We keep getting asked for a robot that looks and moves like a grown person: for trade fairs, reception desks and shop floors. So I want a full-size humanoid that walks on two legs, turns its head, waves, and has two arms with fingered hands that can pick a box up on one side and put it down on the other. Plan on 50 a year. We're a small robot workshop with our own machinists. There will be no moulds or dies that only pay back over thousands of parts. Our mill is small as well, so the longest metal pieces have to go to a router that is slow in metal.

It should stand 1.70 m tall and weigh under 75 kg. With its arms hanging it has to walk through an 800 mm doorway. Each arm has to hold 3 kg straight out at shoulder height, with at least 550 mm from shoulder to palm. It works indoors on level floors, in rooms at 10 to 30 °C. Supply is 48 V. It should run two hours on a charge at an average of 400 W, and one person must be able to change the battery without tools and without the computers restarting.

It'll be among visitors, so safety matters more than tricks. Anyone must be able to stop it, at the robot or from a distance. When that happens it comes down under control and doesn't topple, and its joints are dead within three seconds. It mustn't start again until somebody deliberately restarts it. Switched off, it has to rest safely by itself, and we also need to hang it from a hoist for transport and setting up. No loose cables on show from the front, please.

**Design reasoning**

## What the brief asks of each joint

I budget 60 kg. Adding up the pieces gives nearer 67 kg, still to be weighed, so I work the loads at 67 kg plus 3 kg in each hand: 73 kg, or 716 N. Own weights below are estimates.

| Joint | Steady or slow design case | Needed, N m | Module: steady / peak |
|---|---|---|---|
| Shoulder | 3 kg at 627 mm: 18.5, arm 12 | 30.5 | D: 31 / 60 |
| Elbow | 3 kg at 406 mm: 11.9, forearm and hand 4.5 | 16.4 | E: 17 / 30 |
| Wrist pitch | 3 kg at 211 mm: 6.2, hand 1.4 | 7.6 | F: 7.7 / 11 |
| Hip roll | on one leg, 60 kg at 148 mm | 87, half the time | A: 72 / 200 |
| Hip pitch | rising, trunk 30° forward: 46 kg × 0.33 m × sin 30° / 2 | 37 | A: 72 / 200 |
| Knee | rising from a deep squat, weight over the ankles: 716 N × 257 mm / 2 | 92 | A: 72 / 200 |
| Ankle pitch | all weight on the toe: 716 N × 160 mm | 115 | two C: 42 / 126 |
| Waist, hip yaw | near-vertical axes, mostly inertia | – | B: 32 / 90 |
| Neck | 2 kg head | under 2 | F: 7.7 / 11 |

Hip roll at half duty averages 87/√2 = 62 N m, inside its steady rating. The knee cannot hold a deep squat on its motor for long, so it needs something to rest on.

## Main choices

| Choice | Alternative | Why it loses |
|---|---|---|
| Six module sizes for 29 axes | Size A everywhere | Motor and reducer weigh 1.77 kg; 29 make 51 kg. The six sizes make 22 kg |
| Knee module in mid-thigh, with a rod | Module on the knee axis | At 370 mm from the hip instead of 177, its swing inertia is 4.4 times as high |
| Two ankle modules sharing pitch and roll | One module per axis | One C gives 63 N m of the 115; an A is 112 mm across and weighs more than two Cs |
| Legs that squat onto metal stops | Power-off brakes in the legs | Brakes lengthen the hip drum and so widen the thigh, and a locked robot caught in mid-step still falls |

## One module layout, six sizes

Each module is a hollow stack: reducer with its output bearing, turned housing with a frameless motor, end shield, drive board and cover. Long tie screws close it. A link locates on the reducer's nose, and the next link on the output flange by a 1 mm recess and a dowel.

Sizes A to C have cycloidal gearing; the arm and neck sizes use 100:1 strain wave. In size A, 2.4 N m × 35 × 0.86 gives 72 N m, and 3,700 rpm gives 634°/s. Peak torque and top speed do not come together: a leg's 30 A fuse allows 1.4 kW. Only the shoulders have brakes.

## Legs that can sit down

The hip runs roll, yaw, pitch. The pitch drum lies between a thigh plate and an inner cheek, which runs on its own support bearing.

The knee's crank and rocker are 55 mm long. At both ends of the 130° travel the lever shrinks to 23.2 mm, so peak torque loads the rod with 200 / 0.0232 = 8.6 kN. The rod is 6 mm wear steel, 15 mm wide where it passes the knee shaft and 22 mm in the middle. Even at 15 mm throughout it would buckle at π² × 210,000 × 270 / 193² = 15 kN. The crank's 14 mm journal sees 8.6 kN × 3.5 mm / 267 mm³ = 113 MPa; fatigue at its sharp root has yet to be calculated.

Two opposed tapered roller bearings carry the knee. An M8 screw through the hollow shaft, at 3.5 N m, preloads them with about 2 kN.

The ankle's 40 mm cranks drive two rods to a bar behind the ankle. Moving together they pitch the foot; against each other they roll it.

Stops act at 110° of hip, 130° of knee and 50° of ankle. I estimate the centre of mass there at 44 mm ahead of the ankle, over a sole that reaches 160 mm forward and 90 mm back.

## Hands that hold by wrapping

A self-locking screw actuator pushes each finger at a 7 mm lever: 70 N × 7 mm = 0.49 N m, and a crossed link bends the second joint. That leaves only a few newtons at a fingertip. The 3 kg therefore belongs in a hook or power grip, not a pinch. Shared evenly at the middle joints, it asks 29.4 N / 4 × 42 mm = 0.31 N m of each finger.

## What fifty a year means for the pieces

| Pieces | Material | Process | What it asks of the shape |
|---|---|---|---|
| Module housings, shields, covers, shafts | 7075 | turned | two chuckings |
| Pelvis, legs, arm frames, palms | 7075 | milled | open pockets, rounded corners |
| Torso frame, neck plate, head post | 6061 | milled | flat plates |
| Panels, sensor plate | 5052 | laser-cut | flat, no bends |
| Knee shaft, ankle pins | stainless 303 | turned | collars that set depth |
| Ball studs, heel bar, link pin | 42CrMo4 | turned | journals in one piece with them |
| Knee rod | wear steel | laser-cut | eyes reamed in a jig |
| Shells, cable caps, phalanges, ducts | PA12 | sintered powder | walls mostly 1.25 to 2.5 mm, screw posts |
| Visor | PC | formed over a tool | one draw |
| Lights | PETG | filament-printed | posts behind for the light board |
| Soles | rubber | laser-cut | flat layers |

The shin is 415 mm long and the thigh plate 446 mm, so both go to the router. The shells carry no leg or arm loads; they can be changed after a knock.

Motors, reducers, bearings, brakes, finger actuators, computers, cameras and battery packs are bought.

## Power, stopping and cables

A 48 V, 20 Ah pack holds 960 Wh. It slides in from behind, under two thumb screws and a magnetic door. A 36 V, 4 Ah bridge pack keeps the computers alive during a change.

A stop button below the chest plate, another on the back and a radio stop each open both channels of a safety relay; the two buttons are in series. The robot squats, and 2 s later a contactor cuts the drives. Only the start button restores them. Two lifting rings take the hoist.

Bus cables run from module to module through the wire tubes, 15 or 6.5 mm in bore. A free loop behind the hip and another behind the knee take the leg's bending. Service coils take the long turns of shoulder, upper arm and forearm. Behind each elbow and wrist a printed cap hides the short arc in which the cable enters the joint. The elbow's cap starts 38.8 mm behind the arm's middle, and the cover that bends past it reaches 36.5 mm; the wrist's starts at 31 mm, against 30 mm.

## Building and servicing it

Modules are built and tested first. Then come pelvis and hips, lower legs, thighs, torso frame and electronics, torso shells, arms, head and battery. The thigh plate goes on last in each leg's frame and closes hip and knee together. A module's board and reducer come off whole.

## Check against the brief

The model that follows doesn't yet have the drives' second supply, the second contactor, the third stop button, the radio stop's transmitter or the cable caps behind the shoulders. All of these are called for below and hold up its release.

| Target | Verdict |
|---|---|
| 1.70 m tall | Met: 1,700 mm |
| Under 75 kg | Open: 60 kg budget, about 67 kg summed, which leaves 8 kg for the drives' second supply, of unknown weight as yet; to be weighed |
| 800 mm doorway | Met standing as drawn: about 655 mm across the wrists. The show's walk holds the arms further out, about 820 mm across the hands, so doorways need a gait with the arms as drawn; sway to be tested |
| 3 kg per arm, level | Not shown: with almost no margin at shoulder, elbow and wrist, it rests on estimated weights. The arm is to be weighed and tested warm, and needs stronger modules if it falls short |
| 550 mm to the palm | Met: 627 mm to the load's centre |
| Two hours at 400 W, 48 V | Met with a new pack: 960 / 400 = 2.4 h nominal, about 2.2 h usable; once a tenth of that is lost to age, the pack must be replaced |
| Battery change, no tools or restart | No tools: met. No restart: to be tested, as the computers' converters then run on 36 V instead of 48 V |
| Stop at the robot or from a distance | Two buttons and a radio receiver fitted. With the back button alone, one would have to reach round from in front, so the second is on the front of the torso; a box held before it can hide it, so a third is needed where no box covers it. The radio's transmitter isn't in the model yet |
| Controlled stop, dead in 3 s | Drives cut after 2 s, but a welded contactor would leave them live: a second one in series must be added; the squat to be tested |
| Deliberate restart | Met: the safety relay waits for the start button |
| Rests when off, hangs from a hoist | Squat to be tested; rings fitted, for 200 kg each against about 67 kg. The neck plate and its four M4 screws, which carry them, need a strength sum and a proof load |
| 10 to 30 °C | To be tested; I expect the torso about 12 K over the room |
| Walking on level floors, waving, moving a box | To be tested; the waist turns 90° and the head 70° each way |
| No loose cables in front | Met with the arms hanging as drawn: none shows. Raised past level, an arm brings the bare arc behind its shoulder to the front, which needs a cap too. Once the upper arms turn in, a short arc would show at each elbow and wrist; printed caps hide these arcs, and clear the covers through the full bend by 2.3 mm at the elbow and 1 mm at the wrist |
| 50 a year without production moulds | No moulds: met; the visor needs one simple forming tool. Router hours for 100 shins and 100 thigh plates a year are still to be reckoned |

Two weak spots I can't accept. A sudden loss of all power while it stands drops it, because the legs have no brakes: the drives need a second supply that carries them through the squat when the pack or the contactor fails, and that the safety relay also cuts. Its size and weight have to be worked out, and the squat tested on the hoist with the power cut in mid-step. A fuse that blows in a leg's supply still drops it, as a second supply would only feed the same fault: the leg's cables and plugs have to pass an endurance test, bending at full current. Elbows and wrists have no brakes either, so a held load may sink when the drives are cut; before that, the squat lowers the arms until they hang, or sets a box held in both hands down on the thighs, since the knees come up between hanging arms. How large a box fits there is to be tested.

One I accept: with 3 kg held level I expect the hand to sag about 9 mm, or 17 mm with the elbow's axis upright.

design.py (build123d, millimetres) builds the pieces and their assembly, and ends with product, the parts list, where each made piece names the folder of its shop programs. Its other words: bodies: what moves as one, the first standing still; joins: how the copies of a body hold; joints: a tree, each at 0 in the pose drawn; stops: copies that meet at the end of a range; loops: pins that close a linkage; couples: gears, screws, belts and cables; cables: drawn only; order: each copy with the way it comes from, and how far; show: about six seconds of the product at work; yearly: how many are made in a year; spec: the ratings, loads, sizes and flows of such a product; drives: what moves each axis; tools: tool points with their payload; balances: it walks, flies, swims or balances. Part 1 of 6:

FILE: design.py
"""Full-size bipedal humanoid: 29 joint modules in six sizes, and two hands of six drives each."""

import functools
import math
from bisect import bisect
from collections import defaultdict, namedtuple
from dataclasses import dataclass
from itertools import accumulate

from build123d import *

# The robot faces -y. Limbs are sized for its left side

YEARLY = 50
ROBOT_GRAMS = 60000
HEIGHT = 1700
PAYLOAD_KG = 3

# Metric fasteners, by thread diameter; screws into metal are set with thread locker
PITCH = {2: 0.4, 2.5: 0.45, 3: 0.5, 4: 0.7, 5: 0.8, 6: 1, 8: 1.25}
CLEAR = {2: 2.4, 2.5: 2.9, 3: 3.4, 4: 4.5, 5: 5.5, 6: 6.6, 8: 9}  # ISO 273, medium
CAP_HEAD = {2: (3.8, 1.5), 2.5: (4.5, 2), 3: (5.5, 2.5), 4: (7, 3), 5: (8.5, 4), 6: (10, 5)}  # ISO 4762: diameter, key
BUTTON_HEAD = {2.5: (4.7, 1.4), 3: (5.7, 1.65), 4: (7.6, 2.2), 5: (9.5, 2.75), 6: (10.5, 3.3)}  # ISO 7380: diameter, height
SMALL_KEY = {2.5: 1.5, 3: 2, 4: 2.5, 5: 3, 6: 4, 8: 5}
SUNK_HEAD = 2.24  # ISO 10642: head diameter over thread diameter
TAPPING_D, TAPPING_PILOT = 2.9, 2.3  # screws for plastics
FINE_TAPPING_D, FINE_TAPPING_PILOT = 2.2, 1.8
SHAFT_WASHER = (5.3, 15, 1.2)  # ISO 7093, M5
LENGTHS = (4, 5, 6, 8, 10, 12, 14, 16, 20, 25, 30, 35, 40, 45, 50)
SERVES_TOO = {("Button", 3, 10): 12}  # a longer screw that the robot has anyway takes the place of one that would be mistaken for it
LEAD_IN = 0.5  # chamfer at bores, spigots and shaft ends
DRILL_POINT = 118
SLIP = 0.04  # clearance of a spigot, on the diameter
BOND = 0.05  # clearance of a bonded seat
CLOSE_BOND = 0.03  # and of one that must run true
GLUE_LINE = 0.1  # under the visor
PRESS = 0.036  # interference of a turned steel pin, H7/s6: twice the tolerance of a 12 mm bore
BUSH_PRESS = 0.04  # and of a bought bush or race
PIN_GRIP = 0.02
DOWEL_PRESS, NYLON_PRESS = 0.02, 0.09  # the hand turns on plain pins, ISO 2338 m6: their seats are reamed so much under size in aluminium, and sintered so much in nylon,
NYLON_GRIP = 0.03  # where a reamer then leaves this
FRAME_PIN, FRAME_PIN_L = 4, 16  # grooved pins that locate the plates of pelvis, thigh and foot on each other
RECESS = 1  # depth of the pilot by which a link sits on an output flange
CORNER = 3.5  # inside corner of a shallow milled pocket
DEEP_CORNER = 9  # inside corner of a deep one

# Ball bearings, and the knee's tapered roller bearing: bore, outside, width
BEARINGS = {"6701": (12, 18, 4), "6705": (25, 32, 4), "6805": (25, 37, 7), "6901": (12, 24, 6), "32905": (25, 42, 12)}
BEARING_FIT = 0.01  # interference of both rings: journals k5, seats N7
JOURNALS = {size: (bore + BEARING_FIT, d - BEARING_FIT, width) for size, (bore, d, width) in BEARINGS.items()}

# Joint modules: the output face lies on z = 0, the motor below it, the sockets toward -y
Bolts = namedtuple("Bolts", "circle thread count")
Motor = namedtuple("Motor", "d stack length gap_d bore torque rpm volts stator_grams rotor_grams")
Socket = namedtuple("Socket", "w depth r angle")  # two stand on each drive board, this angle to either side of -y: the bus comes in by one and goes on by the other
Core = namedtuple("Core", "name bearing shaft_bore flat tube tube_bore board cover dowel lead lead_r bridge_r rotor_ring output_ring socket")
LARGE = Core("large", bearing="6705", shaft_bore=19, flat=1, tube=17, tube_bore=15, board=78, cover=8, dowel=4,
             lead=2.6, lead_r=35, bridge_r=29.5, rotor_ring=44, output_ring=34, socket=Socket(16, 10, 31.5, 20))
SMALL = Core("small", bearing="6701", shaft_bore=9, flat=0.6, tube=8, tube_bore=6.5, board=40, cover=7.5, dowel=2,
             lead=1.3, lead_r=16.8, bridge_r=13.2, rotor_ring=29, output_ring=23, socket=Socket(10.05, 4.9, 16, 27))  # sockets: Harwin Gecko G125, 2 x 6 contacts, whose tails stand outside the rotor's ring
WEB = 2.5  # bulkhead of housing and shield, and the height of the housing's bearing boss
WAVE_ROOM = 0.6  # for the wave washer behind the rear rotor bearing, whose outer ring slides
BEARING_SLIDE = 0.03
SHIELD_SPIGOT, SHIELD_RIM, ENCODER_ROOM = 2, 3.5, 3
COVER_RIM, COVER_END, BOARD_LEDGE, BOARD_TUBE_GAP = 3, 1.5, 1.2, 0.5
BOARD_T, RING_T, RING_GAP = 1.6, 1.3, 1.3  # an encoder ring faces each side of the board, 0.4 over its own sensor
RING_HUB_WALL, RING_PRESS = 0.9, 0.02  # each ring has a steel hub: the rotor's is pushed on up to the rear bearing,
TUBE_PITCH, TUBE_COLLAR = 0.5, 0.7  # and the output's is screwed against a collar of the wire tube, so that board and reducer come off whole
TUBE_PLAY, TUBE_BUSH_WALL, TUBE_BUSH_PRESS = 0.2, 2.5, 0.08
SWITCH_T, GAP_PAD = 1, (14, 5.5)  # height of the large board's transistors, and the pad that leads a pair's heat to the cover
SOCKET_PLAY, SOCKET_CORNER, PLUG_L, PLUG_T = 0.2, 1.8, 13, 2.2  # a large plug lies along the cover's rim; a small one stands on its end
LATCH_T, LATCH_W, LATCH_BARB = 0.4, 2, 0.3  # a latch at each end of the small socket hooks over the plug
POWER_PIN_X, POWER_PIN_HOLE = 5.2, 2  # the large socket's two power pins
HIP_SKIRT, HIP_PAD, HIP_STUB, HIP_STUB_BORE = 1.2, (50, 1.5), 5.5, 20  # the hip's cover: wall of its centring skirt, pad under its stub, length of the stub's collar, and its bore
BOARD_PIN, BOARD_PIN_L, BOARD_PIN_INSET, BOARD_PIN_ANGLE = 2, 8, 3, 70  # dowel that clocks the drive board and its angle sensors
AIR_GAP, BRAKE_HUB = 0.6, 8
BRAKE_BOLTS, BRAKE_FOOT_D, BRAKE_THREAD_L = Bolts(50, 3, 3), 7, 8  # the brake is screwed to the end shield by three feet, and its disc floats on the shaft's flats
LEAD_HOLE, LEAD_BORE, PHASE_ANGLES, BRAKE_ANGLE = 3.8, 3, (0, 90, 180), 270  # each phase has its own lined hole in the end shield, right over its pad
LEG_CABLE = (6.5, 2.6)  # bus cable, round and with its cores laid flat: 2 x 2.5 mm2 and a CAN pair in a PUR jacket
LIMB_CABLE, HAND_CABLE = (4, 0.8), 2  # fine-stranded PTFE cores of 0.14 mm2, loose in a braided sleeve: five for each pole and a CAN pair, or four in all
COIL_R, COIL_PITCH, COIL_LEAD = 13, 4.1, 31.5  # service coil at each arm joint that turns about its cable: radius, pitch, and the length in which it leaves the axis
CABLE_HOLE, CABLE_BUSH_L = 7, 7  # a rubber bush grips the cable where it passes a bracket
HAND_CABLE_HOLE, HAND_CABLE_GROOVE = 5.5, 4

# Nylon P-clip
P_CLIP_NYLON_W = 10  # width of the band
P_CLIP_NYLON_T = 1.2  # thickness of the band
P_CLIP_NYLON_BEND = 1  # inner radius of the upper leg's bend
P_CLIP_NYLON_HOLE = 4.4  # screw hole
P_CLIP_NYLON_HX = 8  # from the cable's side to the screw
P_CLIP_NYLON_END = 13  # and to the legs' end
CLIP_WASHER = (4.3, 9, 0.8)  # ISO 7089, M4
CLIP_GRIP = 2 * P_CLIP_NYLON_T + 0.2 + CLIP_WASHER[2]


@dataclass(frozen=True)
class Module:
    name: str
    d: float  # outside diameter
    nose: float  # pilot for the link that carries the module
    plate: float  # thickness of that link at the pilot
    seat: float  # from the output face to the face that it bears on
    flange: float  # width of the ring gear behind that face
    out: float  # output flange diameter
    hub: float  # and its thickness
    mount: Bolts
    output: Bolts
    tie: Bolts
    tie_length: float
    motor: Motor
    core: Core
    gearing: str
    ratio: int
    rated: float  # N m at the output, steady: at most 86% of motor x ratio through cycloid discs, 62% through a strain wave
    peak: float
    gear: float  # diameter of the ring of pins, or of the flexspline
    roller: float  # diameter of the output bearing's crossed rollers
    brake: float = 0  # room for a power-off brake

    @property
    def gear_end(self):
        return -self.seat - self.flange

    @property
    def stack_top(self):
        return self.gear_end - WEB - 1 - (self.motor.length - self.motor.stack) / 2

    @property
    def input_low(self):
        return self.gear_end + WEB + 0.5

    @property
    def magnet_over(self):
        return min(2, (self.motor.length - self.motor.stack) / 2 - 2.5)

    @property
    def brake_low(self):
        return self.rear_boss + 0.5

    @property
    def rear_boss(self):
        return self.shield_top + WEB + WAVE_ROOM

    @property
    def shield_top(self):
        return self.gear_end - WEB - self.motor.length - 2 - self.brake

    @property
    def board_top(self):
        return self.shield_top - SHIELD_SPIGOT - SHIELD_RIM

    @property
    def length(self):
        return self.core.cover - self.board_top

    @property
    def shaft(self):
        return BEARINGS[self.core.bearing][0]

    @property
    def dome(self):
        return self.tie.circle - CAP_HEAD[self.tie.thread][0] - 0.6

    @property
    def leads(self):
        return [Rot(0, 0, angle) * Pos(self.core.lead_r, 0, self.shield_top) for angle in (*PHASE_ANGLES, *[BRAKE_ANGLE] * bool(self.brake))]

    @property
    def board(self):
        """The drive board turns its back to the end shield."""
        return Pos(0, 0, self.board_top) * Rot(0, 180, 0)


A = Module("A", d=112, nose=92, plate=8, seat=12.5, flange=10, out=80, hub=11, mount=Bolts(102, 5, 8), output=Bolts(70, 6, 8), tie=Bolts(106, 3, 4), tie_length=45,
           motor=Motor(100, 15, 27, 75, 62, 2.4, 3700, 48, 505, 177), core=LARGE, gearing="cycloidal", ratio=35, rated=72, peak=200, gear=80, roller=4.5)
B = Module("B", d=96, nose=78, plate=8, seat=12, flange=10, out=66, hub=10, mount=Bolts(87, 4, 8), output=Bolts(55, 5, 8), tie=Bolts(90.5, 3, 4), tie_length=45,
           motor=Motor(85, 13, 24, 63, 51, 1.4, 2400, 48, 332, 120), core=LARGE, gearing="cycloidal", ratio=27, rated=32, peak=90, gear=66, roller=4.5)
C = Module("C", d=62, nose=48, plate=4, seat=7.5, flange=10, out=42, hub=8, mount=Bolts(55, 3, 6), output=Bolts(35, 4, 6), tie=Bolts(56, 2.5, 3), tie_length=40,
           motor=Motor(50, 14, 22, 35, 26, 0.42, 3800, 48, 112, 49), core=SMALL, gearing="cycloidal", ratio=59, rated=21, peak=63, gear=42, roller=2)
D = Module("D", d=72, nose=56, plate=5, seat=9, flange=14, out=48, hub=8, mount=Bolts(64, 4, 6), output=Bolts(40, 4, 6), tie=Bolts(66, 3, 3), tie_length=50,
           motor=Motor(60, 10, 19, 43, 33, 0.5, 4000, 48, 138, 54), core=SMALL, gearing="strain wave", ratio=100, rated=31, peak=60, gear=48, roller=2.5, brake=13)
E = Module("E", d=58, nose=45, plate=4, seat=7.5, flange=15, out=38, hub=7, mount=Bolts(52, 3, 6), output=Bolts(30, 3, 6), tie=Bolts(54, 2, 3), tie_length=35,
           motor=Motor(50, 10, 16, 35, 26, 0.3, 5000, 48, 88, 33), core=SMALL, gearing="strain wave", ratio=100, rated=17, peak=30, gear=43, roller=2)
F = Module("F", d=48, nose=36, plate=4, seat=7, flange=10, out=30, hub=7, mount=Bolts(42, 2.5, 4), output=Bolts(24, 3, 6), tie=Bolts(44, 2, 3), tie_length=35,
           motor=Motor(40, 10, 16, 25.5, 17, 0.125, 5000, 48, 64, 22), core=SMALL, gearing="strain wave", ratio=100, rated=7.7, peak=11, gear=30, roller=2)
MODULES = (A, B, C, D, E, F)

# Axes: heights above the floor, and distances from the middle
ANKLE_Z, KNEE_Z, HIP_Z, PELVIS_Z, TORSO_Z, SHOULDER_Z, NECK_Z, HEAD_Z = 65, 400, 770, 890, 1000, 1380, 1429, 1510
LEG_X, SHOULDER_X, SHOULDER_FACE_X = 121, 217, 150
THIGH, SHIN = HIP_Z - KNEE_Z, KNEE_Z - ANKLE_Z
ARM_SPREAD = 8.5  # degrees by which the arms hang outward
ARM_TURN = 90  # degrees by which the upper arms are turned in
SQUAT_HIP, SQUAT_KNEE, SQUAT_ANKLE = 110, 130, 50  # degrees; without power the robot rests in this squat, where its weight presses each of these joints on a stop
YAW_S, ELBOW_S, FOREARM_S, WRIST_S, DEVIATION_S, HAND_S = 169, 221, 305, 416, 500, 542  # down the arm from the shoulder
ELBOW_OFFSET = 10  # toward the side to which it bends
ROOT, ROOT_PAD = 2, 2  # fillet in the corner of an angle bracket, or the pad outside it where a module fills that corner
WALL, TRUNK_WALL, SEAM = 2, 2.5, 0.3  # printed covers
POST_D, WELL_D = 7, 6.4  # screw posts in the covers, and the wells for the heads
NOTCH_W = 5.6  # opens a well that leaves the skin at a flat angle

# Pelvis, about the middle between the hip roll axes
WAIST_FACE, ROLL_FACE, YAW_FACE = 69, 59, -52
BACK_R, BACK_T, BACK_HALF = A.d / 2 + 1, 22, 85
BACK_Y = ROLL_FACE + A.seat - A.plate
WALL_X, WALL_FRONT, WALL_LOW, DECK_FRONT = (49, 57), -44, -BACK_R, -56
SENSOR_PLATE_T = 4
BEAN = [(0, -62), (50, -66), (100, -75), (152, -75), (181, -60), (194, -22), (181, 26), (151, 55), (110, 73), (60, 81), (0, 82)]  # half outline of the shell
PELVIS_Y, PELVIS_EDGE = (-82, 148), 28
SLOT_ARC, SLOT_W, SLOT_DEEP, WINDOW_T = [(-85, -4), (0, 6), (85, -4)], 40, 6, 2
ARCH_X, ARCH_HALF, ARCH_TOP = 60, 66, 8  # opening in which each hip swings
HIP_IN = 20  # degrees by which a leg swings inward
WAIST_RING_D, WAIST_NECK_D, WAIST_TOP_D, WAIST_RING_Z, WAIST_GRIP = 150, 92, 116, (14, 28), 9
WAIST_BOLTS = Bolts(102, 6, 6)
HIP_BASE_GRIP, HIP_BASE_HALF, HIP_BASE_WAY = 9, 45, 40
HIP_RIB_X, HIP_RIB_Y, HIP_RIB_H = 29.5, 12, 18  # inner flank, front end and height of a rib on each side of the yaw module; they carry the pitch moment round the hip base's corner

# Thigh and shin, about the knee; x points outward
HIP_FACE, BRACKET_GRIP, BRACKET_HALF = 35, 10, 36
BRACKET_RIB_Y, BRACKET_PAD = (38, 46), 5  # a rib on each side of the pitch module, and a pad outside the corner, carry the roll moment round it
CLIP_LUG_Y, CLIP_LUG_Z = (57, 63), (-24, -3)  # a lug behind the pitch module carries the upper clip of the hip's cable loop
PLATE_X, HIP_CHEEK_X, KNEE_CHEEK_X = (HIP_FACE - RECESS, 42), (-47.5, HIP_FACE - A.length - 1), (-25, -17)
CHEEK_R, CHEEK_RIM, CHEEK_GRIP, KNEE_R, KNEE_BOSS = 47, 3, 8, 29, 4
CUP_PROUD = 1.5  # of the knee bearings over their plates
CUP_PRESS = 0.04  # their outer rings stay tight in warm aluminium: seats R7
KNEE_BEARING_X = (KNEE_CHEEK_X[1] + CUP_PROUD, PLATE_X[0] - CUP_PROUD)
KNEE_MOTOR_Z, KNEE_FACE, CRANK_GRIP = 193, 18.5, 7
KNEE_CRANK, KNEE_PHASE = 55, 115  # length, and angle from the rear, of crank and rocker
PIN_D, PIN_DEEP, JOURNAL_D, BUSH_D, EYE_R, KEEPER_D, KEEPER_T = 12, 22, 14, 16, 13, 20, 1.5
EYE_T, KNEE_ROD_W, ANKLE_ROD_T, ANKLE_ROD_W = 6, (15, 22), 8, 14  # the steel knee rod is wider in its middle, and buckles at 2.2 times its peak load
JOURNAL_L = EYE_T + 0.6
KNEE_SHAFT_D, KNEE_SHAFT_BORE, KNEE_COLLAR_D = 26, 16, 30
KNEE_TIE, KNEE_TIE_L, KNEE_LOCK_L = 8, 70, 8  # a screw through the shaft ties the fork, and a set screw locks it; 3.5 N m preload the bearings with 2 kN, against 1.5 kN of thrust at peak torque
KNEE_CAP_D, KNEE_CAP_T, KNEE_CAP_L, KNEE_NUT_L = 46, 2, 8, 20  # the cap under its head and the nut on its end
THIGH_TOP, THIGH_LOW, THIGH_EDGE = 312, 51, 7
THIGH_SIDE = [(-63, 20), (68, 20), (68, 250, 150), (52, 340), (-18, 340), (-18, 287, 32), (-74, 213, 70), (-74, 100, 25)]  # y, z; its hollow takes the pelvis at full lift
THIGH_FRONT = [(-27.5, 10), (44.5, 10), (44.5, 350), (-50, 350), (-50, 137, 12), (-27.5, 110, 12)]  # x, z
SHIN_HALF, CALF_HALF, SHANK_HALF = 14, 38, 17
ANKLE_MOTOR_Z = (-68, -149)
ANKLE_FACE = SHIN_HALF - C.plate + C.seat
FORK_X, FORK_CROWN = (20, 27), 44
ANKLE_CRANK, ANKLE_HUB_R, ANKLE_EYE_R, ROD_BOW = 40, 25, 12, 17
BALL_D, BALL_BORE, BALL_NECK, BALL_W, RACE_D, BALL_PLAY = 19, 10, 13, 16, 24, 0.02  # each ball sits on a steel journal, which 2.2 kN at peak torque bend with 190 MPa; its screw only keeps it on
STUD_D, STUD_HEAD = 14, (17, 1.5)  # shank and collar of the cranks' studs and of the heel bar
BALL_X = ANKLE_FACE + CRANK_GRIP + BALL_W / 2
HIP_STOP_Y, KNEE_STOP_Z = -40, (-96, -78)  # where the thigh plate meets the bracket's pad, and the brace's nose the calf
CRANK_STOP_D, CRANK_STOP_LEVER = 10, 24  # a boss on the shin under each ankle crank; the two hold the foot in pitch and in roll

# Foot, about the point on the floor under the ankle
FOOT_HALF, FOOT_Y, FOOT_R = 67, (-160, 90), 62
SOLE_T, FOOT_PLATE_TOP, FOOT_TOP, FOOT_EDGE = 12, 20, 51, 25
TREAD_T, TREAD_GROOVE_X = SOLE_T / 2, (35, 41)  # three strips under the sole leave two grooves
TOE_NOTCH_X, TOE_NOTCH_Y, TOE_NOTCH_H = (24, 36), -140, 4
CROSS_HALF, BLOCK_R, BLOCK_Y, HEEL_Y = 21, 19, (22, 34), 51
CROSS_X, COLLAR_D = FORK_X[0] - 0.5, 15  # the ankle's pins are pressed in up to their collars

# Torso, about TORSO_Z. Rows: z, half width, half width of the front, front, half depth of the side, half width of the back, back
TORSO_ROWS = [(-12, 84, 58, 84, 36, 56, 80), (3, 109, 72, 96, 40, 66, 92), (16, 127, 78, 102, 44, 76, 100), (38, 138, 80, 105, 46, 84, 106), (110, 145, 82, 105, 48, 95, 110),
              (237, 151, 100, 105, 50, 100, 110), (335, 152, 108, 103, 54, 104, 110), (390, 152, 108, 91, 56, 104, 101), (431, 152, 106, 70, 54, 100, 76)]
CHEST_ROWS = [(112, 152, 90, 113, 56, 95, 110), (237, 164, 106, 119, 66, 100, 110), (345, 174, 116, 119, 72, 104, 110), (405, 170, 114, 103, 68, 104, 104), (456, 162, 110, 70, 54, 100, 80)]
CHEST_OUTLINE = [(42, 196, 6), (78, 120, 8), (96, 120, 8), (151, 237, 60), (164, 290, 60), (170, 356, 40), (149, 440, 4), (87, 452, 4), (66, 380, 30), (47, 350, 10)]  # half: x, z
CHEST_POCKET = [(56, 238, 6), (88, 158, 3), (141, 238, 30), (154, 292, 30), (156, 322, 6), (140, 322, 4), (138, 418, 4), (85, 418, 4), (73, 376, 20), (51, 343, 10)]
CHEST_BEVEL = ((-106, [(42, 196), (78, 120), (84, 100)]), (-122, [(48, 236), (90, 134), (98, 100)]))  # y, and half outline of the notch there
CHEST_BAND, CHEST_BAND_SLOPE = ((82, -115, 110), (162, -76, 280)), 58  # a line in the bevel along the plate's outer lower edge, and that bevel's angle to the front
COLLAR_POINT, COLLAR_POINT_Y = [(60, 430), (79, 430), (86, 454, 1)], -60  # x, z: the shell rises to a point on each side of the neck
CHEST_REAR, ARMHOLE_R = -6, 57
BASE_Z, BATTERY_FLOOR, SIDE_X, SIDE_HALF = (20, 34), 30, (104, 112), 50
UNDER_FLUSH = 0.4  # of the screw heads that the pack slides over
BEAM_Z, BEAM_HALF, NECK_PLATE_Z = (325, 335), 42, (420, 426)
MOUNT_X = (134, SHOULDER_FACE_X - D.seat + D.plate)
PANEL_T, FLANGE_T = 4, 2.5
BATTERY_HALF, BATTERY_Y, BATTERY_TOP = 88, (-24, 98), 186
LUG_W, LUG_L, LUG_H = 20, 42, 18  # two captive thumb screws hold the pack by these, in steel nuts of the rear panel
THUMB_SCREW, THUMB_SCREW_L, THUMB_SCREW_HEAD = 5, 50, (16, 10)
CLINCH_BODY, CLINCH_SHANK = (8.7, 2), (6.4, 0.9)  # self-clinching nut M5
HANDLE_HALF, HANDLE_Z, HANDLE_BAR, HANDLE_ROOM = 50, 130, (10, 16), 22  # the pack's handle: its bar spans a pocket for the fingers
DOOR_HALF, DOOR_Z, DOOR_Y = 101, (18, 218), 113
MAGNET_D, MAGNET_T, MAGNET_PROUD = 6, 3, 1.5  # four pairs hold the door
STRIP_Z, STRIP_L, STRIP_W = 97, 56, 7
FAN_Z, FAN, FAN_T, FAN_PITCH = 262, 60, 15, 50
DUCT_L, DUCT_WALL, LOUVRE_W, LOUVRE_PITCH = 20.5, 1.5, 5.5, 8  # a duct joins each fan to a grille in its flank: the right one blows in and the left one out, 16 m3/h along the computers' fins
STOP_Z, STOP_Y, STOP_HOLE = 368, 104, 16.2
FRONT_STOP_Z, FRONT_STOP_PLUG = 168, (0, -9)  # a second button below the chest plate; the power board puts its plug in series with the other's
SWITCH_X, SWITCH_HEAD, SWITCH_DEEP, SWITCH_TAB = 50, (18, 2), 24, 4  # key switch and start button, 16 mm, beside the stop button
LIFT_AT, LIFT_THREAD, LIFT_BOSS, LIFT_BASE, LIFT_BAIL = (122, 10), 8, 20, (18, 9), (5, 15, 36)  # lifting rings behind the chest plate's tops; base: diameter, height; bail: wire, half width, length
POWER_BOARD, POWER_BOARD_HOLES, STANDOFF, STANDOFF_STUD = (190, 90), (180, 80), 8, 3
LOWER_PLUGS = {"charge contact": -81, "bridge pack": -70, "pack": -56, "gateway": -43, "converter 12": -33.5, "waist": -25, "right leg": -12.5, "left leg": 12.5, "contactor": 31, "converter 24": 45,
               "safety relay": 56, "coil": 68, "strip light": 81}  # x on the power board
UPPER_PLUGS = {"right arm": -52, "stop button": -31, "neck": -12, "Y light": 12, "brake resistor": 23, "start button": 33, "left arm": 52, "resistor cut-out": 64}
FLAT_PLUGS = ("pack", "right leg", "left leg", "contactor")  # these lie along the board, and open at its edge
CAN_PLUGS = {"right leg": (-19, -9), "waist": (-19, -15.5), "left leg": (21, -9), "left arm": (42, 38), "neck": (-20, 38), "right arm": (-44, 38)}  # each branch's CAN pair has a plug of its own
PLUG_INSET, FAN_PLUG_X = 5, 90
LIGHT_BOARD, LIGHT_BOARD_HOLES, LIGHT_BOARD_HOLE = (18, 64), 54, 2.4
UNITS = {"Motion computer": (150, 104, 40), "AI computer": (110, 104, 44), "Bridge pack": (136, 100, 36), "Converter 24 V": (74, 74, 32), "Converter 12 V": (74, 74, 32),
         "Contactor": (36, 40, 36), "Pack socket": (30, 24, SIDE_HALF + BATTERY_Y[0]), "Loudspeaker": (56, 28, 30), "Inertial unit": (36, 24, 14), "Microphone array": (60, 24, 8),
         "Safety relay": (60, 90, 22.5), "Brake resistor": (100, 16, 36), "Ankle fuse": (20, 14, 12)}  # flanged cases: width, height, depth

# Emergency stop button, to its data sheet
STOP_D = 16  # threaded body in the hole
STOP_COLLAR = 20  # collar diameter
STOP_COLLAR_H = 5  # collar height
STOP_HEAD = 30  # mushroom head diameter
STOP_HEAD_H = 14  # head height
STOP_RISE = 27  # head's top above the panel
STOP_TRAVEL = 4  # travel to the latch
STOP_PANEL = 2  # panel thickness that it is drawn for
STOP_MAX_PANEL = 3.5  # thickest panel
STOP_NUT = 20  # fixing ring diameter
STOP_NUT_H = 4  # fixing ring height
STOP_DEEP = 28  # depth behind the panel's front, without solder tabs
STOP_BLOCK_W = 8.8  # width of one contact block
STOP_BLOCK_L = 17.8  # length of the contact blocks
STOP_BLOCKS = 2  # contact blocks side by side
STOP_TERM_W = 2.8  # solder tab's width
STOP_TERM_T = 0.5  # solder tab's thickness
STOP_TERM_L = 6  # solder tab's length

# Neck and head, about the nodding axis. Rows: down from the crown, right, left, back, front, fullness in front and behind, seam
HEAD_ROWS = [(0, -73, 73, -92, 97, (2.6, 2.3), 0), (80, -73, 73, -92, 98, (2.7, 2.3), 0), (130, -73, 73, -87, 100, (3, 2.3), 0), (172, -68, 68, -74, 99, (3.3, 2.3), 0),
             (205, -62, 62, -60, 96, (3.3, 2.3), 0), (226, -52, 52, -52, 91, (3, 2.3), 0), (239, -40, 40, -46, 82, (2.8, 2.3), 0)]
CROWN = 66
VISOR_FOOT, VISOR_LEAN, VISOR_T = (0, -92, -11), 19, 2
Y_LIGHT = [(0, 42), (6, 47), (6, 86), (41, 103), (38, 115), (0, 98)]  # half outline on the visor's rim plane
Y_LIGHT_BACK, Y_BOARD_V, Y_GAP = 11, 76, 0.15
EAR_Z, EAR_D, EAR_X = 88, 60, (70, 85)
CHIN_SEAM_Y, CHIN_SEAM_Z = -6, 114
CHIN_SILL, SILL_T = [(70, -30), (70, 56), (53, 56, 3), (34, 14, 20)], 2  # the glue flange behind the visor's foot, in the visor's plane
CHEEK_TIP = 1  # land at each cheek's tip over its ear cap
SLEEVE_D, SLEEVE_H, NOD = 84, 56, 25
NOD_FACE, POST_GRIP, SHELF_T, SHELF_HALF = 25.5, 7, 8, 64

# Arm: x points outward, z up the arm. Rows: down the arm, inner, outer, back, front, fullness, seam
SHOULDER_GRIP, SHOULDER_R, SHOULDER_ROLL_FACE, ELBOW_FACE, WRIST_FACE, DEVIATION_FACE = 9, 30, 39, 32.5, 27, 23
ARM_GRIP, WRIST_GRIP, NECK_HALF = 6, 4, 13.5
UPPER_SPINE_Y, ELBOW_SPINE_Y, FOREARM_SPINE_Y = (35, 38), (27.5, 30.5), (20, 24)  # webs of the three frames, which are channels
UPPER_CHANNEL, ELBOW_CHANNEL, FOREARM_CHANNEL = (25, 8), (23, 15.5), (21, 5)  # half width, and y of the flanges' edges
RIB_T, CHANNEL_CORNER, SINK_ROOM = 4, 6.5, 5.5  # ribs and pads keep this room from each countersunk screw
ELBOW_THROAT = 4  # radius between the elbow frame's ring and its channel
RING_PAD_Y, HEAD_PLAY = 4, 0.3  # the pad under a channel's foot runs on round its ring to this y, and keeps this room from nose and screw heads
ELBOW_FOOT_HALF, ELBOW_FOOT_PAD, ELBOW_RING_PAD_Z = 27.5, 1.5, -12  # the elbow frame's foot is wider than its module, and its web runs on past the throat to this z
YAW_BAY = (20.5, 60)  # y and length to which the flanges are cut back, so that the yaw module goes in from the front
SHOULDER_PAD, ELBOW_PAD, ELBOW_GUSSET, WRIST_RIB = 5, 7, (14, 13), 6  # by which the brackets are stiffened behind and in the corner
UPPER_ARM_ROWS = [(-47, -44, 45, -47, 41, 5, 0), (5, -44, 45, -47, 41, 5, 0), (85, -39, 38, -45, 38, (4, 5), 0), (166, -33, 33, -45, 34, (2.8, 5), 0)]
ELBOW_ROWS = [(-26, -26, 30, -36, 27, (3.5, 5), 0), (12, -28, 31, -36.5, 28, (3.5, 5), 0), (40, -31, 31, -36.5, 30, (2.6, 5), 0), (82.5, -31, 31, -36, 30, (2.4, 5), 0)]
ELBOW_R, ELBOW_FRONT = 32.5, 34
FOREARM_ROWS = [(-110, -31, 31, -36, 30, (2.4, 5), 0), (-70, -32, 32, -32, 30, (3, 5), 0), (-25, -31, 31, -30, 29, (4.5, 6), 0), (30, -30, 30, -30, 29, (4.5, 6), 0)]
FOREARM_CAP_R, FOREARM_FRONT = 25, 31  # round cap over the wrist pitch module's plugs
WRIST_R, WRIST_END_R, WRIST_HALF, WRIST_BAND = 35, 23, 34, 21
WRIST_SEAM = (0.8, 0.4)  # line across the front of the wrist: width, depth
WRIST_END_WALL, WRIST_BRIDGE_Z = 3, 9  # the cover's outer end, which reaches over the hand bracket, and the top of the band that carries it behind
ELBOW_NOTCH, WRIST_NOTCHES = (25, [0]), (9, [-90, 115, 47])  # y and direction of the notches at the rear covers' screw wells
HAND_BOLTS, HAND_PILOT, HAND_FLANGE_T = Bolts(31.5, 4, 4), 20, 5  # hand flange, after ISO 9409-1-31.5

# Hand, about its flange; its back looks toward +x
CUFF_D, CUFF_H, PALM_X, PALM_END = 42, 16, (-4, 1.5), -83
HAND_ROWS = [(16.5, -23, 23, -17, 23, 2.5, -1), (40, -42, 42, -14, 22, 5, -1), (62, -46, 46, -13, 19, 6, -1), (83, -46, 46, -12, 17, 7, -1)]
KNUCKLE_Z, FINGER_PITCH, FINGER_W, FORK_W = -98, 20, 16, 10
FINGERS = {"index": 10, "middle": 18, "ring": 28, "little": 40}  # degrees by which each is curled
FINGER_TRAVEL, PHALANX, KNUCKLE_R, MIDDLE_R = 80, 42, 10.5, 8
LEVER, SLOT_ANGLE = 7, -130  # the push rod's distance from the knuckle, and its slot's angle from the phalanx
ANCHOR, HORN = (6.5, 125), (5.8, -135)  # radius and angle of the crossed link's pins, in the palm and in the fingertip
KNUCKLE_PIN, FINGER_PIN, HORN_PIN_L, LINK_T = 3, 2, 8, 1.5
PUSH_RATED, PUSH_PEAK, PUSH_SPEED = 70, 100, 16  # N, and mm a second
PUSHER_W, PUSHER_Z, PUSH_ROD_D = 11, (20, 60), 4
PUSHER_NOSE_D, PUSHER_NOSE_Z = 6.5, 8  # the rod's guide bush reaches down to the cross pin, and takes the slot's side force
FINGER_PAD = (12, 9, 1)
THUMB_HUB, THUMB_LUG_R, THUMB_LUG_T, THUMB_PLAY, SERVO_SHAFT_D, SERVO_FLAT = (12, 10), 4.5, 11, 0.3, 4, 1.5  # the thumb turns between its servo's shaft and a pin in a lug of the cuff
HAND_CONVERTER = (6, 18, 13)
THUMB_JOINT, THUMB_SLOPE, THUMB_CURL, THUMB_SWING, THUMB_AXIS_X, THUMB_SERVO_Z = (-60, -26, -68), 56, 10, 80, -15, (-79, -53)


# ---- Features that many pieces share

DOWN = (Align.CENTER, Align.CENTER, Align.MAX)
UP = (Align.CENTER, Align.CENTER, Align.MIN)
X, Y, Z = Vector(1, 0, 0), Vector(0, 1, 0), Vector(0, 0, 1)
SIDES = (1, -1)


def facing(point, way, socket=None):
    """A place whose z points along way; a module's socket looks toward socket."""
    return Plane(point, x_dir=None if socket is None else way.cross(socket), z_dir=way).location


def point(place, *at):
    return (place * Pos(Vector(*at))).position


def along(place, way):
    return point(place, way) - place.position


def polar(radius, angle):
    return radius * math.cos(math.radians(angle)), radius * math.sin(math.radians(angle))


def rotated(a, b, angle):
    return tuple(Vector(a, b).rotate(Axis.Z, angle))[:2]


def bolt_circle(bolts, z=0, start=None):
    """Evenly spaced screws, with a gap toward +y unless they start elsewhere."""
    start = 90 + 180 / bolts.count if start is None else start
    return [Pos(*polar(bolts.circle / 2, start + 360 * k / bolts.count), z) for k in range(bolts.count)]


def ties(m, z):
    return bolt_circle(m.tie, z, 45 if m.tie.count == 4 else 90)


def holes(places, d, depth):
    with Locations(*places):
        Cylinder(d / 2, depth, align=DOWN, mode=Mode.SUBTRACT)


def bosses(places, d, height):
    with Locations(*places):
        Cylinder(d / 2, height, align=UP)


def chamfers(places, d, mouth):
    with Locations(*places):
        Cone(d / 2, mouth / 2, (mouth - d) / 2, align=DOWN, mode=Mode.SUBTRACT)


def seat(place, d, depth, lead=LEAD_IN):
    """A bore with its lead-in."""
    holes([place], d, depth)
    if lead:
        chamfers([place], d, d + 2 * lead)


def sunk_holes(places, thread, depth, under=0):
    holes(places, CLEAR[thread], depth)
    chamfers(places, CLEAR[thread], SUNK_HEAD * thread + 2 * under)


def tapped(places, thread, grip=0):
    """Blind threads for screws whose heads stand at places, and which first pass through grip."""
    holes([p * Pos(0, 0, -grip) for p in places], thread, math.ceil(2.2 * thread + 4 * PITCH[thread]))


def drilled(places, d, depth):
    """Blind holes that end in the drill's point."""
    tip = depth + d / 2 / math.tan(math.radians(DRILL_POINT / 2))
    for place in places:
        revolve(place * Face(Wire.make_polygon([(0, 0, 0), (d / 2, 0, 0), (d / 2, 0, -depth), (0, 0, -tip)])), Axis(place), mode=Mode.SUBTRACT)


def pinned(places):
    """Reamed holes for frame pins that are driven in at places."""
    drilled(places, FRAME_PIN, FRAME_PIN_L + 1.5)


def turned(profile):
    """Revolves (diameter, z) points about z."""
    revolve(Face(Wire.make_polygon([(d / 2, 0, z) for d, z in profile])), Axis.Z)


def block(x, y, z, mode=Mode.ADD):
    """A box between pairs of x, y and z."""
    with Locations([sum(x) / 2 * X + sum(y) / 2 * Y + sum(z) / 2 * Z]):
        Box(abs(x[1] - x[0]), abs(y[1] - y[0]), abs(z[1] - z[0]), mode=mode)


def outline(corners):
    """A face from corners (a, b) or (a, b, radius)."""
    points, arcs = [Vector(*c[:2]) for c in corners], []
    for k, (corner, here) in enumerate(zip(corners, points)):
        back, on = (points[k - 1] - here).normalized(), (points[(k + 1) % len(points)] - here).normalized()
        radius, half = corner[2] if len(corner) > 2 else 0, math.radians(back.get_angle(on)) / 2
        arcs.append((here + back * radius / math.tan(half), here + (back + on).normalized() * radius * (1 / math.sin(half) - 1), here + on * radius / math.tan(half)) if radius else (here,))
    return closed(arcs)


def hull(circles):
    """The face that a band round the circles (a, b, radius), taken anticlockwise, encloses."""
    pairs = zip(circles, [*circles[1:], circles[0]])
    normals = [math.degrees(math.atan2(q[1] - p[1], q[0] - p[0]) - math.acos((p[2] - q[2]) / math.dist(p[:2], q[:2]))) for p, q in pairs]
    return closed([[Vector(a, b) + Vector(*polar(r, normals[k - 1] + f * ((normals[k] - normals[k - 1]) % 360))) for f in (0, 0.5, 1)] for k, (a, b, r) in enumerate(circles)])


def closed(arcs):
    edges = []
    for arc, following in zip(arcs, [*arcs[1:], arcs[0]]):
        edges += [Edge.make_three_point_arc(*arc)] if len(arc) == 3 else []
        edges += [Edge.make_line(arc[-1], following[0])] if (arc[-1] - following[0]).length > 1e-6 else []
    return Face(Wire(edges))


def rect(a, b, radius=0):
    return outline([(a[0], b[0], radius), (a[1], b[0], radius), (a[1], b[1], radius), (a[0], b[1], radius)])


def both(half):
    """The corners of a symmetric outline from those of its one half."""
    return [*half, *[(-c[0], *c[1:]) for c in half[::-1] if c[0]]]


def slab(face, axis, span, mode=Mode.ADD):
    """Extrudes an outline, or several, along X (drawn in y, z), Y (in x, z) or Z (in x, y) over span."""
    plane = Plane.YZ if axis is X else Plane.XZ if axis is Y else Plane.XY
    faces = face if isinstance(face, list) else [face]
    extrude([(plane * f).translate(axis * span[0]) for f in faces], span[1] - span[0], dir=axis, mode=mode)


def flats(across, width, z, mode=Mode.SUBTRACT):
    """Two driving flats on a shaft along z, or their mates in a hub."""
    for s in (1, -1):
        block((s * across / 2, s * (across / 2 + 1.5)), (-width / 2, width / 2), z, mode)


def other_hand(piece):
    with BuildPart() as part:
        add(piece)
        mirror(about=Plane.YZ, mode=Mode.REPLACE)
    return part.part


# ---- Standard parts


def make_screw(kind, d, length):
    with BuildPart() as screw:
        tip = [(0, -length), (0.76 * d, -length), (d, 0.12 * d - length)]
        if kind == "Cap":
            (head, key), top = CAP_HEAD[d], d
            turned([*tip, (d, 0), (head, 0), (head, 0.9 * d), (0.9 * head, top), (0, top)])
        elif kind == "Button":
            (head, top), key = BUTTON_HEAD[d], SMALL_KEY[d]
            turned([*tip, (d, 0), (head, 0), (head, 0.15 * top), (0.88 * head, 0.45 * top), (0.48 * head, top), (0, top)])
        elif kind == "Countersunk":
            top, key = 0, SMALL_KEY[d]
            turned([*tip, (d, (1 - SUNK_HEAD) * d / 2), (SUNK_HEAD * d, 0), (0, 0)])
        else:
            top, key = 0.83 * d, 0
            turned([(0, -length), (0.2 * d, -length), (d, 0.8 * d - length), (d, 0), (1.9 * d, 0), (1.9 * d, 0.48 * d), (1.24 * d, top), (0, top)])
            for w, h in ((1.4, 0.3), (0.3, 1.4)):
                block((-w, w), (-h, h), (top / 2, top), Mode.SUBTRACT)
        if key:
            with BuildSketch(Plane.XY.offset(top)):
                RegularPolygon(key / 2, 6, major_radius=False)
            extrude(amount=-0.45 * d, mode=Mode.SUBTRACT)
    return screw.part


def make_ring(bore, d, width, edge=0.2):
    with BuildPart() as ring:
        turned([(bore, 0), (d - 2 * edge, 0), (d, edge), (d, width - edge), (d - 2 * edge, width), (bore, width)])
    return ring.part


def make_pin(d, length):
    with BuildPart() as pin:
        turned([(0, 0), (0.8 * d, 0), (d, 0.1 * d), (d, length - 0.1 * d), (0.8 * d, length), (0, length)])
    return pin.part


def make_set_screw(d, length):
    with BuildPart() as screw:
        turned([(0, 0), (0.8 * d, 0), (d, -0.1 * d), (d, 0.17 * d - length), (0.66 * d, -length), (0, -length)])
        with BuildSketch():
            RegularPolygon(d / 4, 6, major_radius=False)
        extrude(amount=-2, mode=Mode.SUBTRACT)
    return screw.part


def make_door_magnet():
    with BuildPart() as magnet:
        Cylinder(MAGNET_D / 2, MAGNET_T, align=UP)
    return magnet.part


def make_clinch_nut():
    with BuildPart() as nut:
        (d, height), (shank, deep) = CLINCH_BODY, CLINCH_SHANK
        turned([(THUMB_SCREW, -deep), (shank, -deep), (shank, 0), (d, 0), (d, height), (THUMB_SCREW, height)])
    return nut.part


def make_thumb_screw():
    with BuildPart() as screw:
        d, length, (head, height) = THUMB_SCREW, THUMB_SCREW_L, THUMB_SCREW_HEAD
        turned([(0, -length), (d - 1, -length), (d, LEAD_IN - length), (d, 0), (head, 0), (head, height - 1), (head - 2, height), (0, height)])
        holes(bolt_circle(Bolts(head + 1, 0, 12), height), 2.4, height)  # knurl
    return screw.part


def make_cable_bush():
    return make_ring(LIMB_CABLE[0], CABLE_HOLE - BOND, CABLE_BUSH_L)


def make_cuff_bush():
    return make_ring(HAND_CABLE, HAND_CABLE_HOLE - BOND, CABLE_BUSH_L)


def make_p_clip_nylon_band(d):
    r, b = d / 2 + P_CLIP_NYLON_T / 2, P_CLIP_NYLON_BEND + P_CLIP_NYLON_T / 2  # to the middle of the band: the loop, the upper leg's bend
    zl, zu = r + P_CLIP_NYLON_T / 2, 1.5 * P_CLIP_NYLON_T + 0.2
    fall = math.asin((zl - zu - b) / (r + b))
    xb = (r + b) * math.cos(fall)
    deg, end = math.degrees(fall), d / 2 + P_CLIP_NYLON_END
    with BuildPart() as band:
        with BuildLine(Plane.XZ) as path:
            Line((end, P_CLIP_NYLON_T / 2), (0, P_CLIP_NYLON_T / 2))
            CenterArc((0, zl), r, -90, -270 - deg)
            CenterArc((xb, zu + b), b, 180 - deg, 90 + deg)
            Line((xb, zu), (end, zu))
        with BuildSketch(Plane(origin=(end, 0, P_CLIP_NYLON_T / 2), x_dir=(0, 1, 0), z_dir=(-1, 0, 0))):
            Rectangle(P_CLIP_NYLON_W, P_CLIP_NYLON_T)
        sweep(path=path.line)
        with Locations((d / 2 + P_CLIP_NYLON_HX, 0)):
            Cylinder(P_CLIP_NYLON_HOLE / 2, 10, mode=Mode.SUBTRACT)
        fillet(band.edges().filter_by(Axis.Z).group_by(Axis.X)[-1], 0.4 * P_CLIP_NYLON_W)  # the legs' rounded ends
    return band.part


def make_clip_washer():
    return make_ring(*CLIP_WASHER)


def ball_track(size, play):
    bore, d, width = BEARINGS[size]
    between, half = bore + 0.32 * (d - bore) + play, (d - bore) / 8
    return [(between, 0), (between, width / 2 - half), (between + 2 * half, width / 2), (between, width / 2 + half), (between, width)]


def make_inner_ring(size):
    bore, _, width = BEARINGS[size]
    with BuildPart() as ring:
        turned([(bore, 0), *ball_track(size, 0), (bore, width)])
    return ring.part


def make_outer_ring(size):
    _, d, width = BEARINGS[size]
    with BuildPart() as ring:
        turned([(d - 0.6, 0), (d, 0.3), (d, width - 0.3), (d - 0.6, width), *ball_track(size, 0.2)[::-1]])
    return ring.part


# ---- Sculpted bodies


def section(x, y0, y1, z0, z1, above, below, mid, side):
    """The outline across x: y0 to y1 wide at height mid, z0 to z1 high. above, below: 2 is an ellipse, 6 nearly square."""
    y, half, edges = (y0 + y1) / 2, (y1 - y0) / 2, []
    for high, power in ((z1 - mid, above), (z0 - mid, below)):
        turns = [k * math.pi / 400 for k in range(401)]
        rise = [abs(math.sin(t)) ** (2 / power) if 0 < k < 400 else 0 for k, t in enumerate(turns)]
        fine = [Vector(x, y + half * math.copysign(abs(math.cos(t)) ** (2 / power), math.cos(t)), mid + high * r) for t, r in zip(turns, rise)]
        run = [0, *accumulate((b - a).length for a, b in zip(fine, fine[1:]))]
        spots = [(bisect(run, s := run[-1] * k / 12) - 1, s) for k in range(1, 12)]
        points = [fine[0], *(fine[i] + (fine[i + 1] - fine[i]) * ((s - run[i]) / (run[i + 1] - run[i])) for i, s in spots), fine[-1]]
        ways = [Vector(0, 0, way * high).normalized() * (run[-1] / 12) for way in (1, -1)]
        edges.append(Edge.make_spline(points, ways, parameters=list(range(13)), scale=False))
    return Wire([edges[side < 0], Edge.make_line((x, y0, mid), (x, y1, mid))] if side else edges)


def rounded(row, depth, how):
    """Rows that close an end over depth: a "dome", a "barrel" about z, or "flat" with an edge of that radius."""
    x, y0, y1, z0, z1, above, below, mid = row
    y, out = (y0 + y1) / 2, []
    for f in (0.12, 0.2, 0.3, 0.4, 0.5, 0.6, 0.7, 0.8, 0.87, 0.93, 0.97, 0.99, 1):
        fy, fz = {"dome": (f, f), "barrel": (f, 1 - (1 - f) ** 4 * 0.2), "flat": (1, 1)}[how]
        edge = abs(depth) * (1 - f) * (how == "flat")
        out.append((x + depth * (1 - math.sqrt(1 - f * f)), y + (y0 - y) * fy + edge, y + (y1 - y) * fy - edge, mid + (z0 - mid) * fz + edge, mid + (z1 - mid) * fz - edge, above, below, mid))
    return out


def even(rows, count):
    """Rows at even steps, on curves that pass through the given ones and never overshoot them."""
    steps = [math.hypot(b[0] - a[0], max(abs(v - u) for u, v in zip(a[1:5], b[1:5]))) for a, b in zip(rows, rows[1:])]
    rates = [[(v - u) / h for u, v in zip(a, b)] for a, b, h in zip(rows, rows[1:], steps)]
    slopes = [rates[0], *([2 * p * q / (p + q) if p * q > 0 else 0 for p, q in zip(a, b)] for a, b in zip(rates, rates[1:])), rates[-1]]
    out = []
    for i in range(count):
        s, k = i * sum(steps) / (count - 1), 0
        while k < len(steps) - 1 and s > steps[k]:
            s, k = s - steps[k], k + 1
        t, h = s / steps[k], steps[k]
        out.append([(1 + 2 * t) * (1 - t) ** 2 * a + t * (1 - t) ** 2 * h * p + t * t * (3 - 2 * t) * b + t * t * (t - 1) * h * q for a, b, p, q in zip(rows[k], rows[k + 1], slopes[k], slopes[k + 1])])
    return out


HANGING = Plane((0, 0, 0), x_dir=-Z, z_dir=-Y)  # rows run down a limb, with its front above their seam


def body(rows, wall=0.0, start=None, end=None, side=0, at=HANGING, count=20):
    """A smooth solid through rows. start, end: (depth, how) closes that end. With wall: the room inside. side: 1 or -1 gives the half above or below the seam."""
    rows = [(*r[:5], *(r[5] if isinstance(r[5], tuple) else (r[5], r[5])), r[6]) for r in rows]
    near = [(rows[max(k - 1, 0)], rows[min(k + 1, len(rows) - 1)]) for k in range(len(rows))]
    rows = [(r[0], *(r[i] + wall * math.hypot(1, (b[i] - a[i]) / (b[0] - a[0])) * (1 if i % 2 else -1) for i in range(1, 5)), *r[5:]) for r, (a, b) in zip(rows, near)]
    for way, how in ((1, start), (-1, end)):
        first, rest = (rows[0], rows[1:]) if way > 0 else (rows[-1], rows[-2::-1])
        first = (first[0] + way * (wall if how else -bool(wall)), *first[1:])
        rows = ((rounded(first, way * (how[0] - wall), how[1]) if how else [first]) + rest)[::way]
    return Solid.make_loft([at * section(*r[:7], r[7] - side * bool(wall), side) for r in even(rows, count)])


def post(place, d, start, length=90):
    """A round post along a screw's axis, from start on."""
    return Solid.make_cylinder(d / 2, length, Plane(place * Pos(0, 0, start)))


def hollow(room, posts):
    add(room.cut(*posts), mode=Mode.SUBTRACT)


def wells(places, thread, d=WELL_D):
    """Screw holes whose heads lie sunk in the cover."""
    holes([p * Rot(180, 0, 0) for p in places], d, 90)
    holes(places, CLEAR[thread], 8)


Clamp = namedtuple("Clamp", "place floor gap length stand", defaults=[0])  # a screw through one half's floor and the frame, into a post that stands over the other half's seam


def half_shell(rooms, clamps, heads):
    """Hollows one half of a cover: the one with the screws' heads, or the one with their threads."""
    posts = [post(c.place, WELL_D + 3, -c.floor) if heads else post(c.place * Rot(180, 0, 0), POST_D, c.floor + c.gap) for c in clamps]
    for room in rooms:
        hollow(room, posts)
    if heads:
        wells([c.place for c in clamps], 3)
    else:
        for c in clamps:
            if c.stand:
                add(post(c.place * Rot(180, 0, 0), POST_D, c.floor + c.gap, c.stand))
            holes([c.place], TAPPING_PILOT, c.length + 1.5)


def notches(clamps, y, angles):
    """Opens wells toward the skin from y on, where they would run out of it in a feather edge. angles: from x toward z."""
    for c, angle in zip(clamps, angles):
        slab(Pos(c.place.position.X, c.place.position.Z) * Rot(0, 0, angle) * rect((0, 2 * WELL_D), (-NOTCH_W / 2, NOTCH_W / 2)), Y, (y, 60), Mode.SUBTRACT)


def root_fillet(corner, first, second, half):
    """Fills the corner between two legs that run along first and second, half to each side."""
    plane = Plane(corner, x_dir=first, z_dir=first.cross(second))
    extrude(plane * outline([(-1, -1), (ROOT, -1), (ROOT, 0), (0, 0, ROOT), (0, ROOT), (-1, ROOT)]), half, both=True)


# ---- Joint modules


def roller_track(m, d):
    """The V of the crossed rollers, from its lower to its upper edge."""
    z, half = -1 - m.hub / 2, m.roller / math.sqrt(2)
    return [(d, z - half), (d + 2 * half, z), (d, z + half)]

def make_reducer_ring(m):
    """Ring of pins or circular spline, in one with the sealed outer race of the output bearing."""
    with BuildPart() as ring:
        bore, top, step = m.out + 0.2, -RECESS - 1, -m.seat - 1.5
        room = [(m.gear + 0.2, m.gear_end), *[(m.gear + 0.2, step), (bore, step)] * (m.gear > m.out)]
        turned([(bore, top), (m.nose - SLIP - 1, top), (m.nose - SLIP, top - LEAD_IN), (m.nose - SLIP, -m.seat), (m.d - 1, -m.seat), (m.d, -m.seat - LEAD_IN), (m.d, m.gear_end), *room, *roller_track(m, bore)])
        holes(bolt_circle(m.mount, -m.seat), m.mount.thread, m.flange)
        holes(ties(m, -m.seat - 1), m.tie.thread, m.flange)
    return ring.part


TUBE_THREAD_L = RING_T + 1.4
TUBE_END = BOARD_T + RING_GAP + TUBE_THREAD_L  # from the board's back to the end of the wire tube


def make_reducer_output(m):
    """Output flange and inner race, with the two cycloid discs on their pins or the flexspline, the dowel and the wire tube."""
    with BuildPart() as output:
        d, end, low = m.out - SLIP, m.board_top - TUBE_END, m.input_low
        tube, shoulder = m.core.tube, m.board_top - BOARD_T - RING_GAP
        collar = [(tube, shoulder), (tube + TUBE_COLLAR, shoulder), (tube + TUBE_COLLAR, shoulder + 0.7), (tube, shoulder + 1.1)]
        turned([(m.core.tube_bore + 2, 0), (m.core.tube_bore, -1), (m.core.tube_bore, end), (tube, end), *collar, (tube, -m.hub), (d, -m.hub), *roller_track(m, d), (d, -0.3), (d - 0.6, 0)])
        if m.gearing == "cycloidal":
            bore, pitch = m.shaft + 6.4, (-m.hub - low) / 2
            for z in (low, low + pitch):
                turned([(bore, z), (m.gear - 0.4, z), (m.gear - 0.4, z + pitch - 0.3), (bore, z + pitch - 0.3)])
            bosses(bolt_circle(Bolts((bore + m.gear) / 2, 0, m.output.count), low, 90), (m.gear - bore) / 5, -m.hub - low)
        else:
            neck, rim, z = m.out - 0.4, m.gear - 0.4, -m.seat - 2
            flare = lambda less, z: [(neck - less, z), (rim - less, z)] * (m.gear > m.out)
            turned([(neck, -m.hub), *flare(0, z), (rim, low), (rim - 1.2, low), *flare(1.2, z - 0.6)[::-1], (neck - 1.2, -m.hub)])
        holes(bolt_circle(m.output), m.output.thread, -low)
        bosses([Pos(0, m.output.circle / 2, 0)], m.core.dowel - SLIP, m.core.dowel)
    return output.part


def make_reducer_input(m):
    """Twin eccentric with its rollers, or wave generator; the rotor shaft drives it by two flats."""
    with BuildPart() as gear:
        d, bore = m.shaft + 6 if m.gearing == "cycloidal" else m.gear - 2, m.shaft + BEARING_FIT + CLOSE_BOND
        top = -m.seat - 3 if m.gear > m.out else -m.hub - 0.5
        turned([(bore, top), (d, top), (d, m.input_low), (bore + 0.6, m.input_low), (bore, m.input_low + 0.3)])
        flats(m.shaft - 2 * m.core.flat + BOND, m.shaft / 2, (m.input_low, top), Mode.ADD)
    return gear.part


def make_stator(m):
    with BuildPart() as stator:
        motor = m.motor
        top, low, coil = m.stack_top, m.stack_top - motor.stack, (motor.length - motor.stack) / 2
        outer, inner = motor.d - 4, motor.gap_d + 2
        winding = lambda z, way: [(inner, z), (inner, z + way * (coil - 1)), (inner + 2, z + way * coil), (outer - 2, z + way * coil), (outer, z + way * (coil - 1)), (outer, z)]
        turned([(motor.gap_d, top), *winding(top, 1), (motor.d, top), (motor.d, low), *winding(low, -1)[::-1], (motor.gap_d, low)])
        bore, end = 2 * m.core.lead_r - LEAD_HOLE, low - coil
        if bore < inner and not m.brake:
            turned([(bore, end), (inner + 3, end), (inner + 3, end + 1.6), (bore, end + 1.6)])  # connection ring, from which the phase leads drop straight to the board
    return stator.part


def make_rotor(m):
    return make_ring(m.motor.bore, m.motor.gap_d - 2 * AIR_GAP, m.motor.stack + 2 * m.magnet_over)


def make_housing(m):
    """Motor housing: its spigot centres the reducer; the front rotor bearing, which locates the shaft, is bonded into its bulkhead."""
    with BuildPart() as housing:
        _, race, width = BEARINGS[m.core.bearing]
        front, floor, end = m.gear_end + WEB, m.gear_end - WEB, m.shield_top - SHIELD_SPIGOT
        spigot, bore, race = m.gear + 0.2 - SLIP, m.motor.d + BOND, race + CLOSE_BOND
        turned([(race - 2, front), (spigot - 1, front), (spigot, front - LEAD_IN), (spigot, m.gear_end), (m.d, m.gear_end), (m.d, end), (bore + 0.6, end), (bore, end + 0.3),
                (bore, m.stack_top), (m.motor.d - 2, m.stack_top), (m.motor.d - 2, floor), (race + 0.6, floor), (race, floor + 0.3), (race, floor + width), (race - 2, floor + width)])
        holes(ties(m, m.gear_end), CLEAR[m.tie.thread], m.length)
    return housing.part


def make_rotor_shaft(m):
    with BuildPart() as shaft:
        front, first, second, end = -m.hub - 1, m.gear_end - WEB, m.rear_boss, m.board_top + RING_GAP
        collar, tail = m.stack_top + m.magnet_over, m.stack_top - m.motor.stack - m.magnet_over + 1
        d, shoulder, hub = m.shaft + BEARING_FIT, m.shaft + 2, m.motor.bore - BOND
        turned([(m.core.shaft_bore, front), (d - 0.6, front), (d, front - 0.3), (d, first), (shoulder, first), (shoulder, collar + 1.5), (m.motor.bore + 2, collar + 1.5), (m.motor.bore + 2, collar),
                (hub, collar), (hub, tail + LEAD_IN), (hub - 1, tail), (shoulder, tail), (shoulder, second), (d, second), (d, end + 0.3), (d - 0.6, end), (m.core.shaft_bore, end)])
        flats(m.shaft - 2 * m.core.flat, d, (m.input_low, front))
        if m.brake:
            flats(shoulder - 2 * m.core.flat, d, (second, m.brake_low + BRAKE_HUB + 1))
    return shaft.part
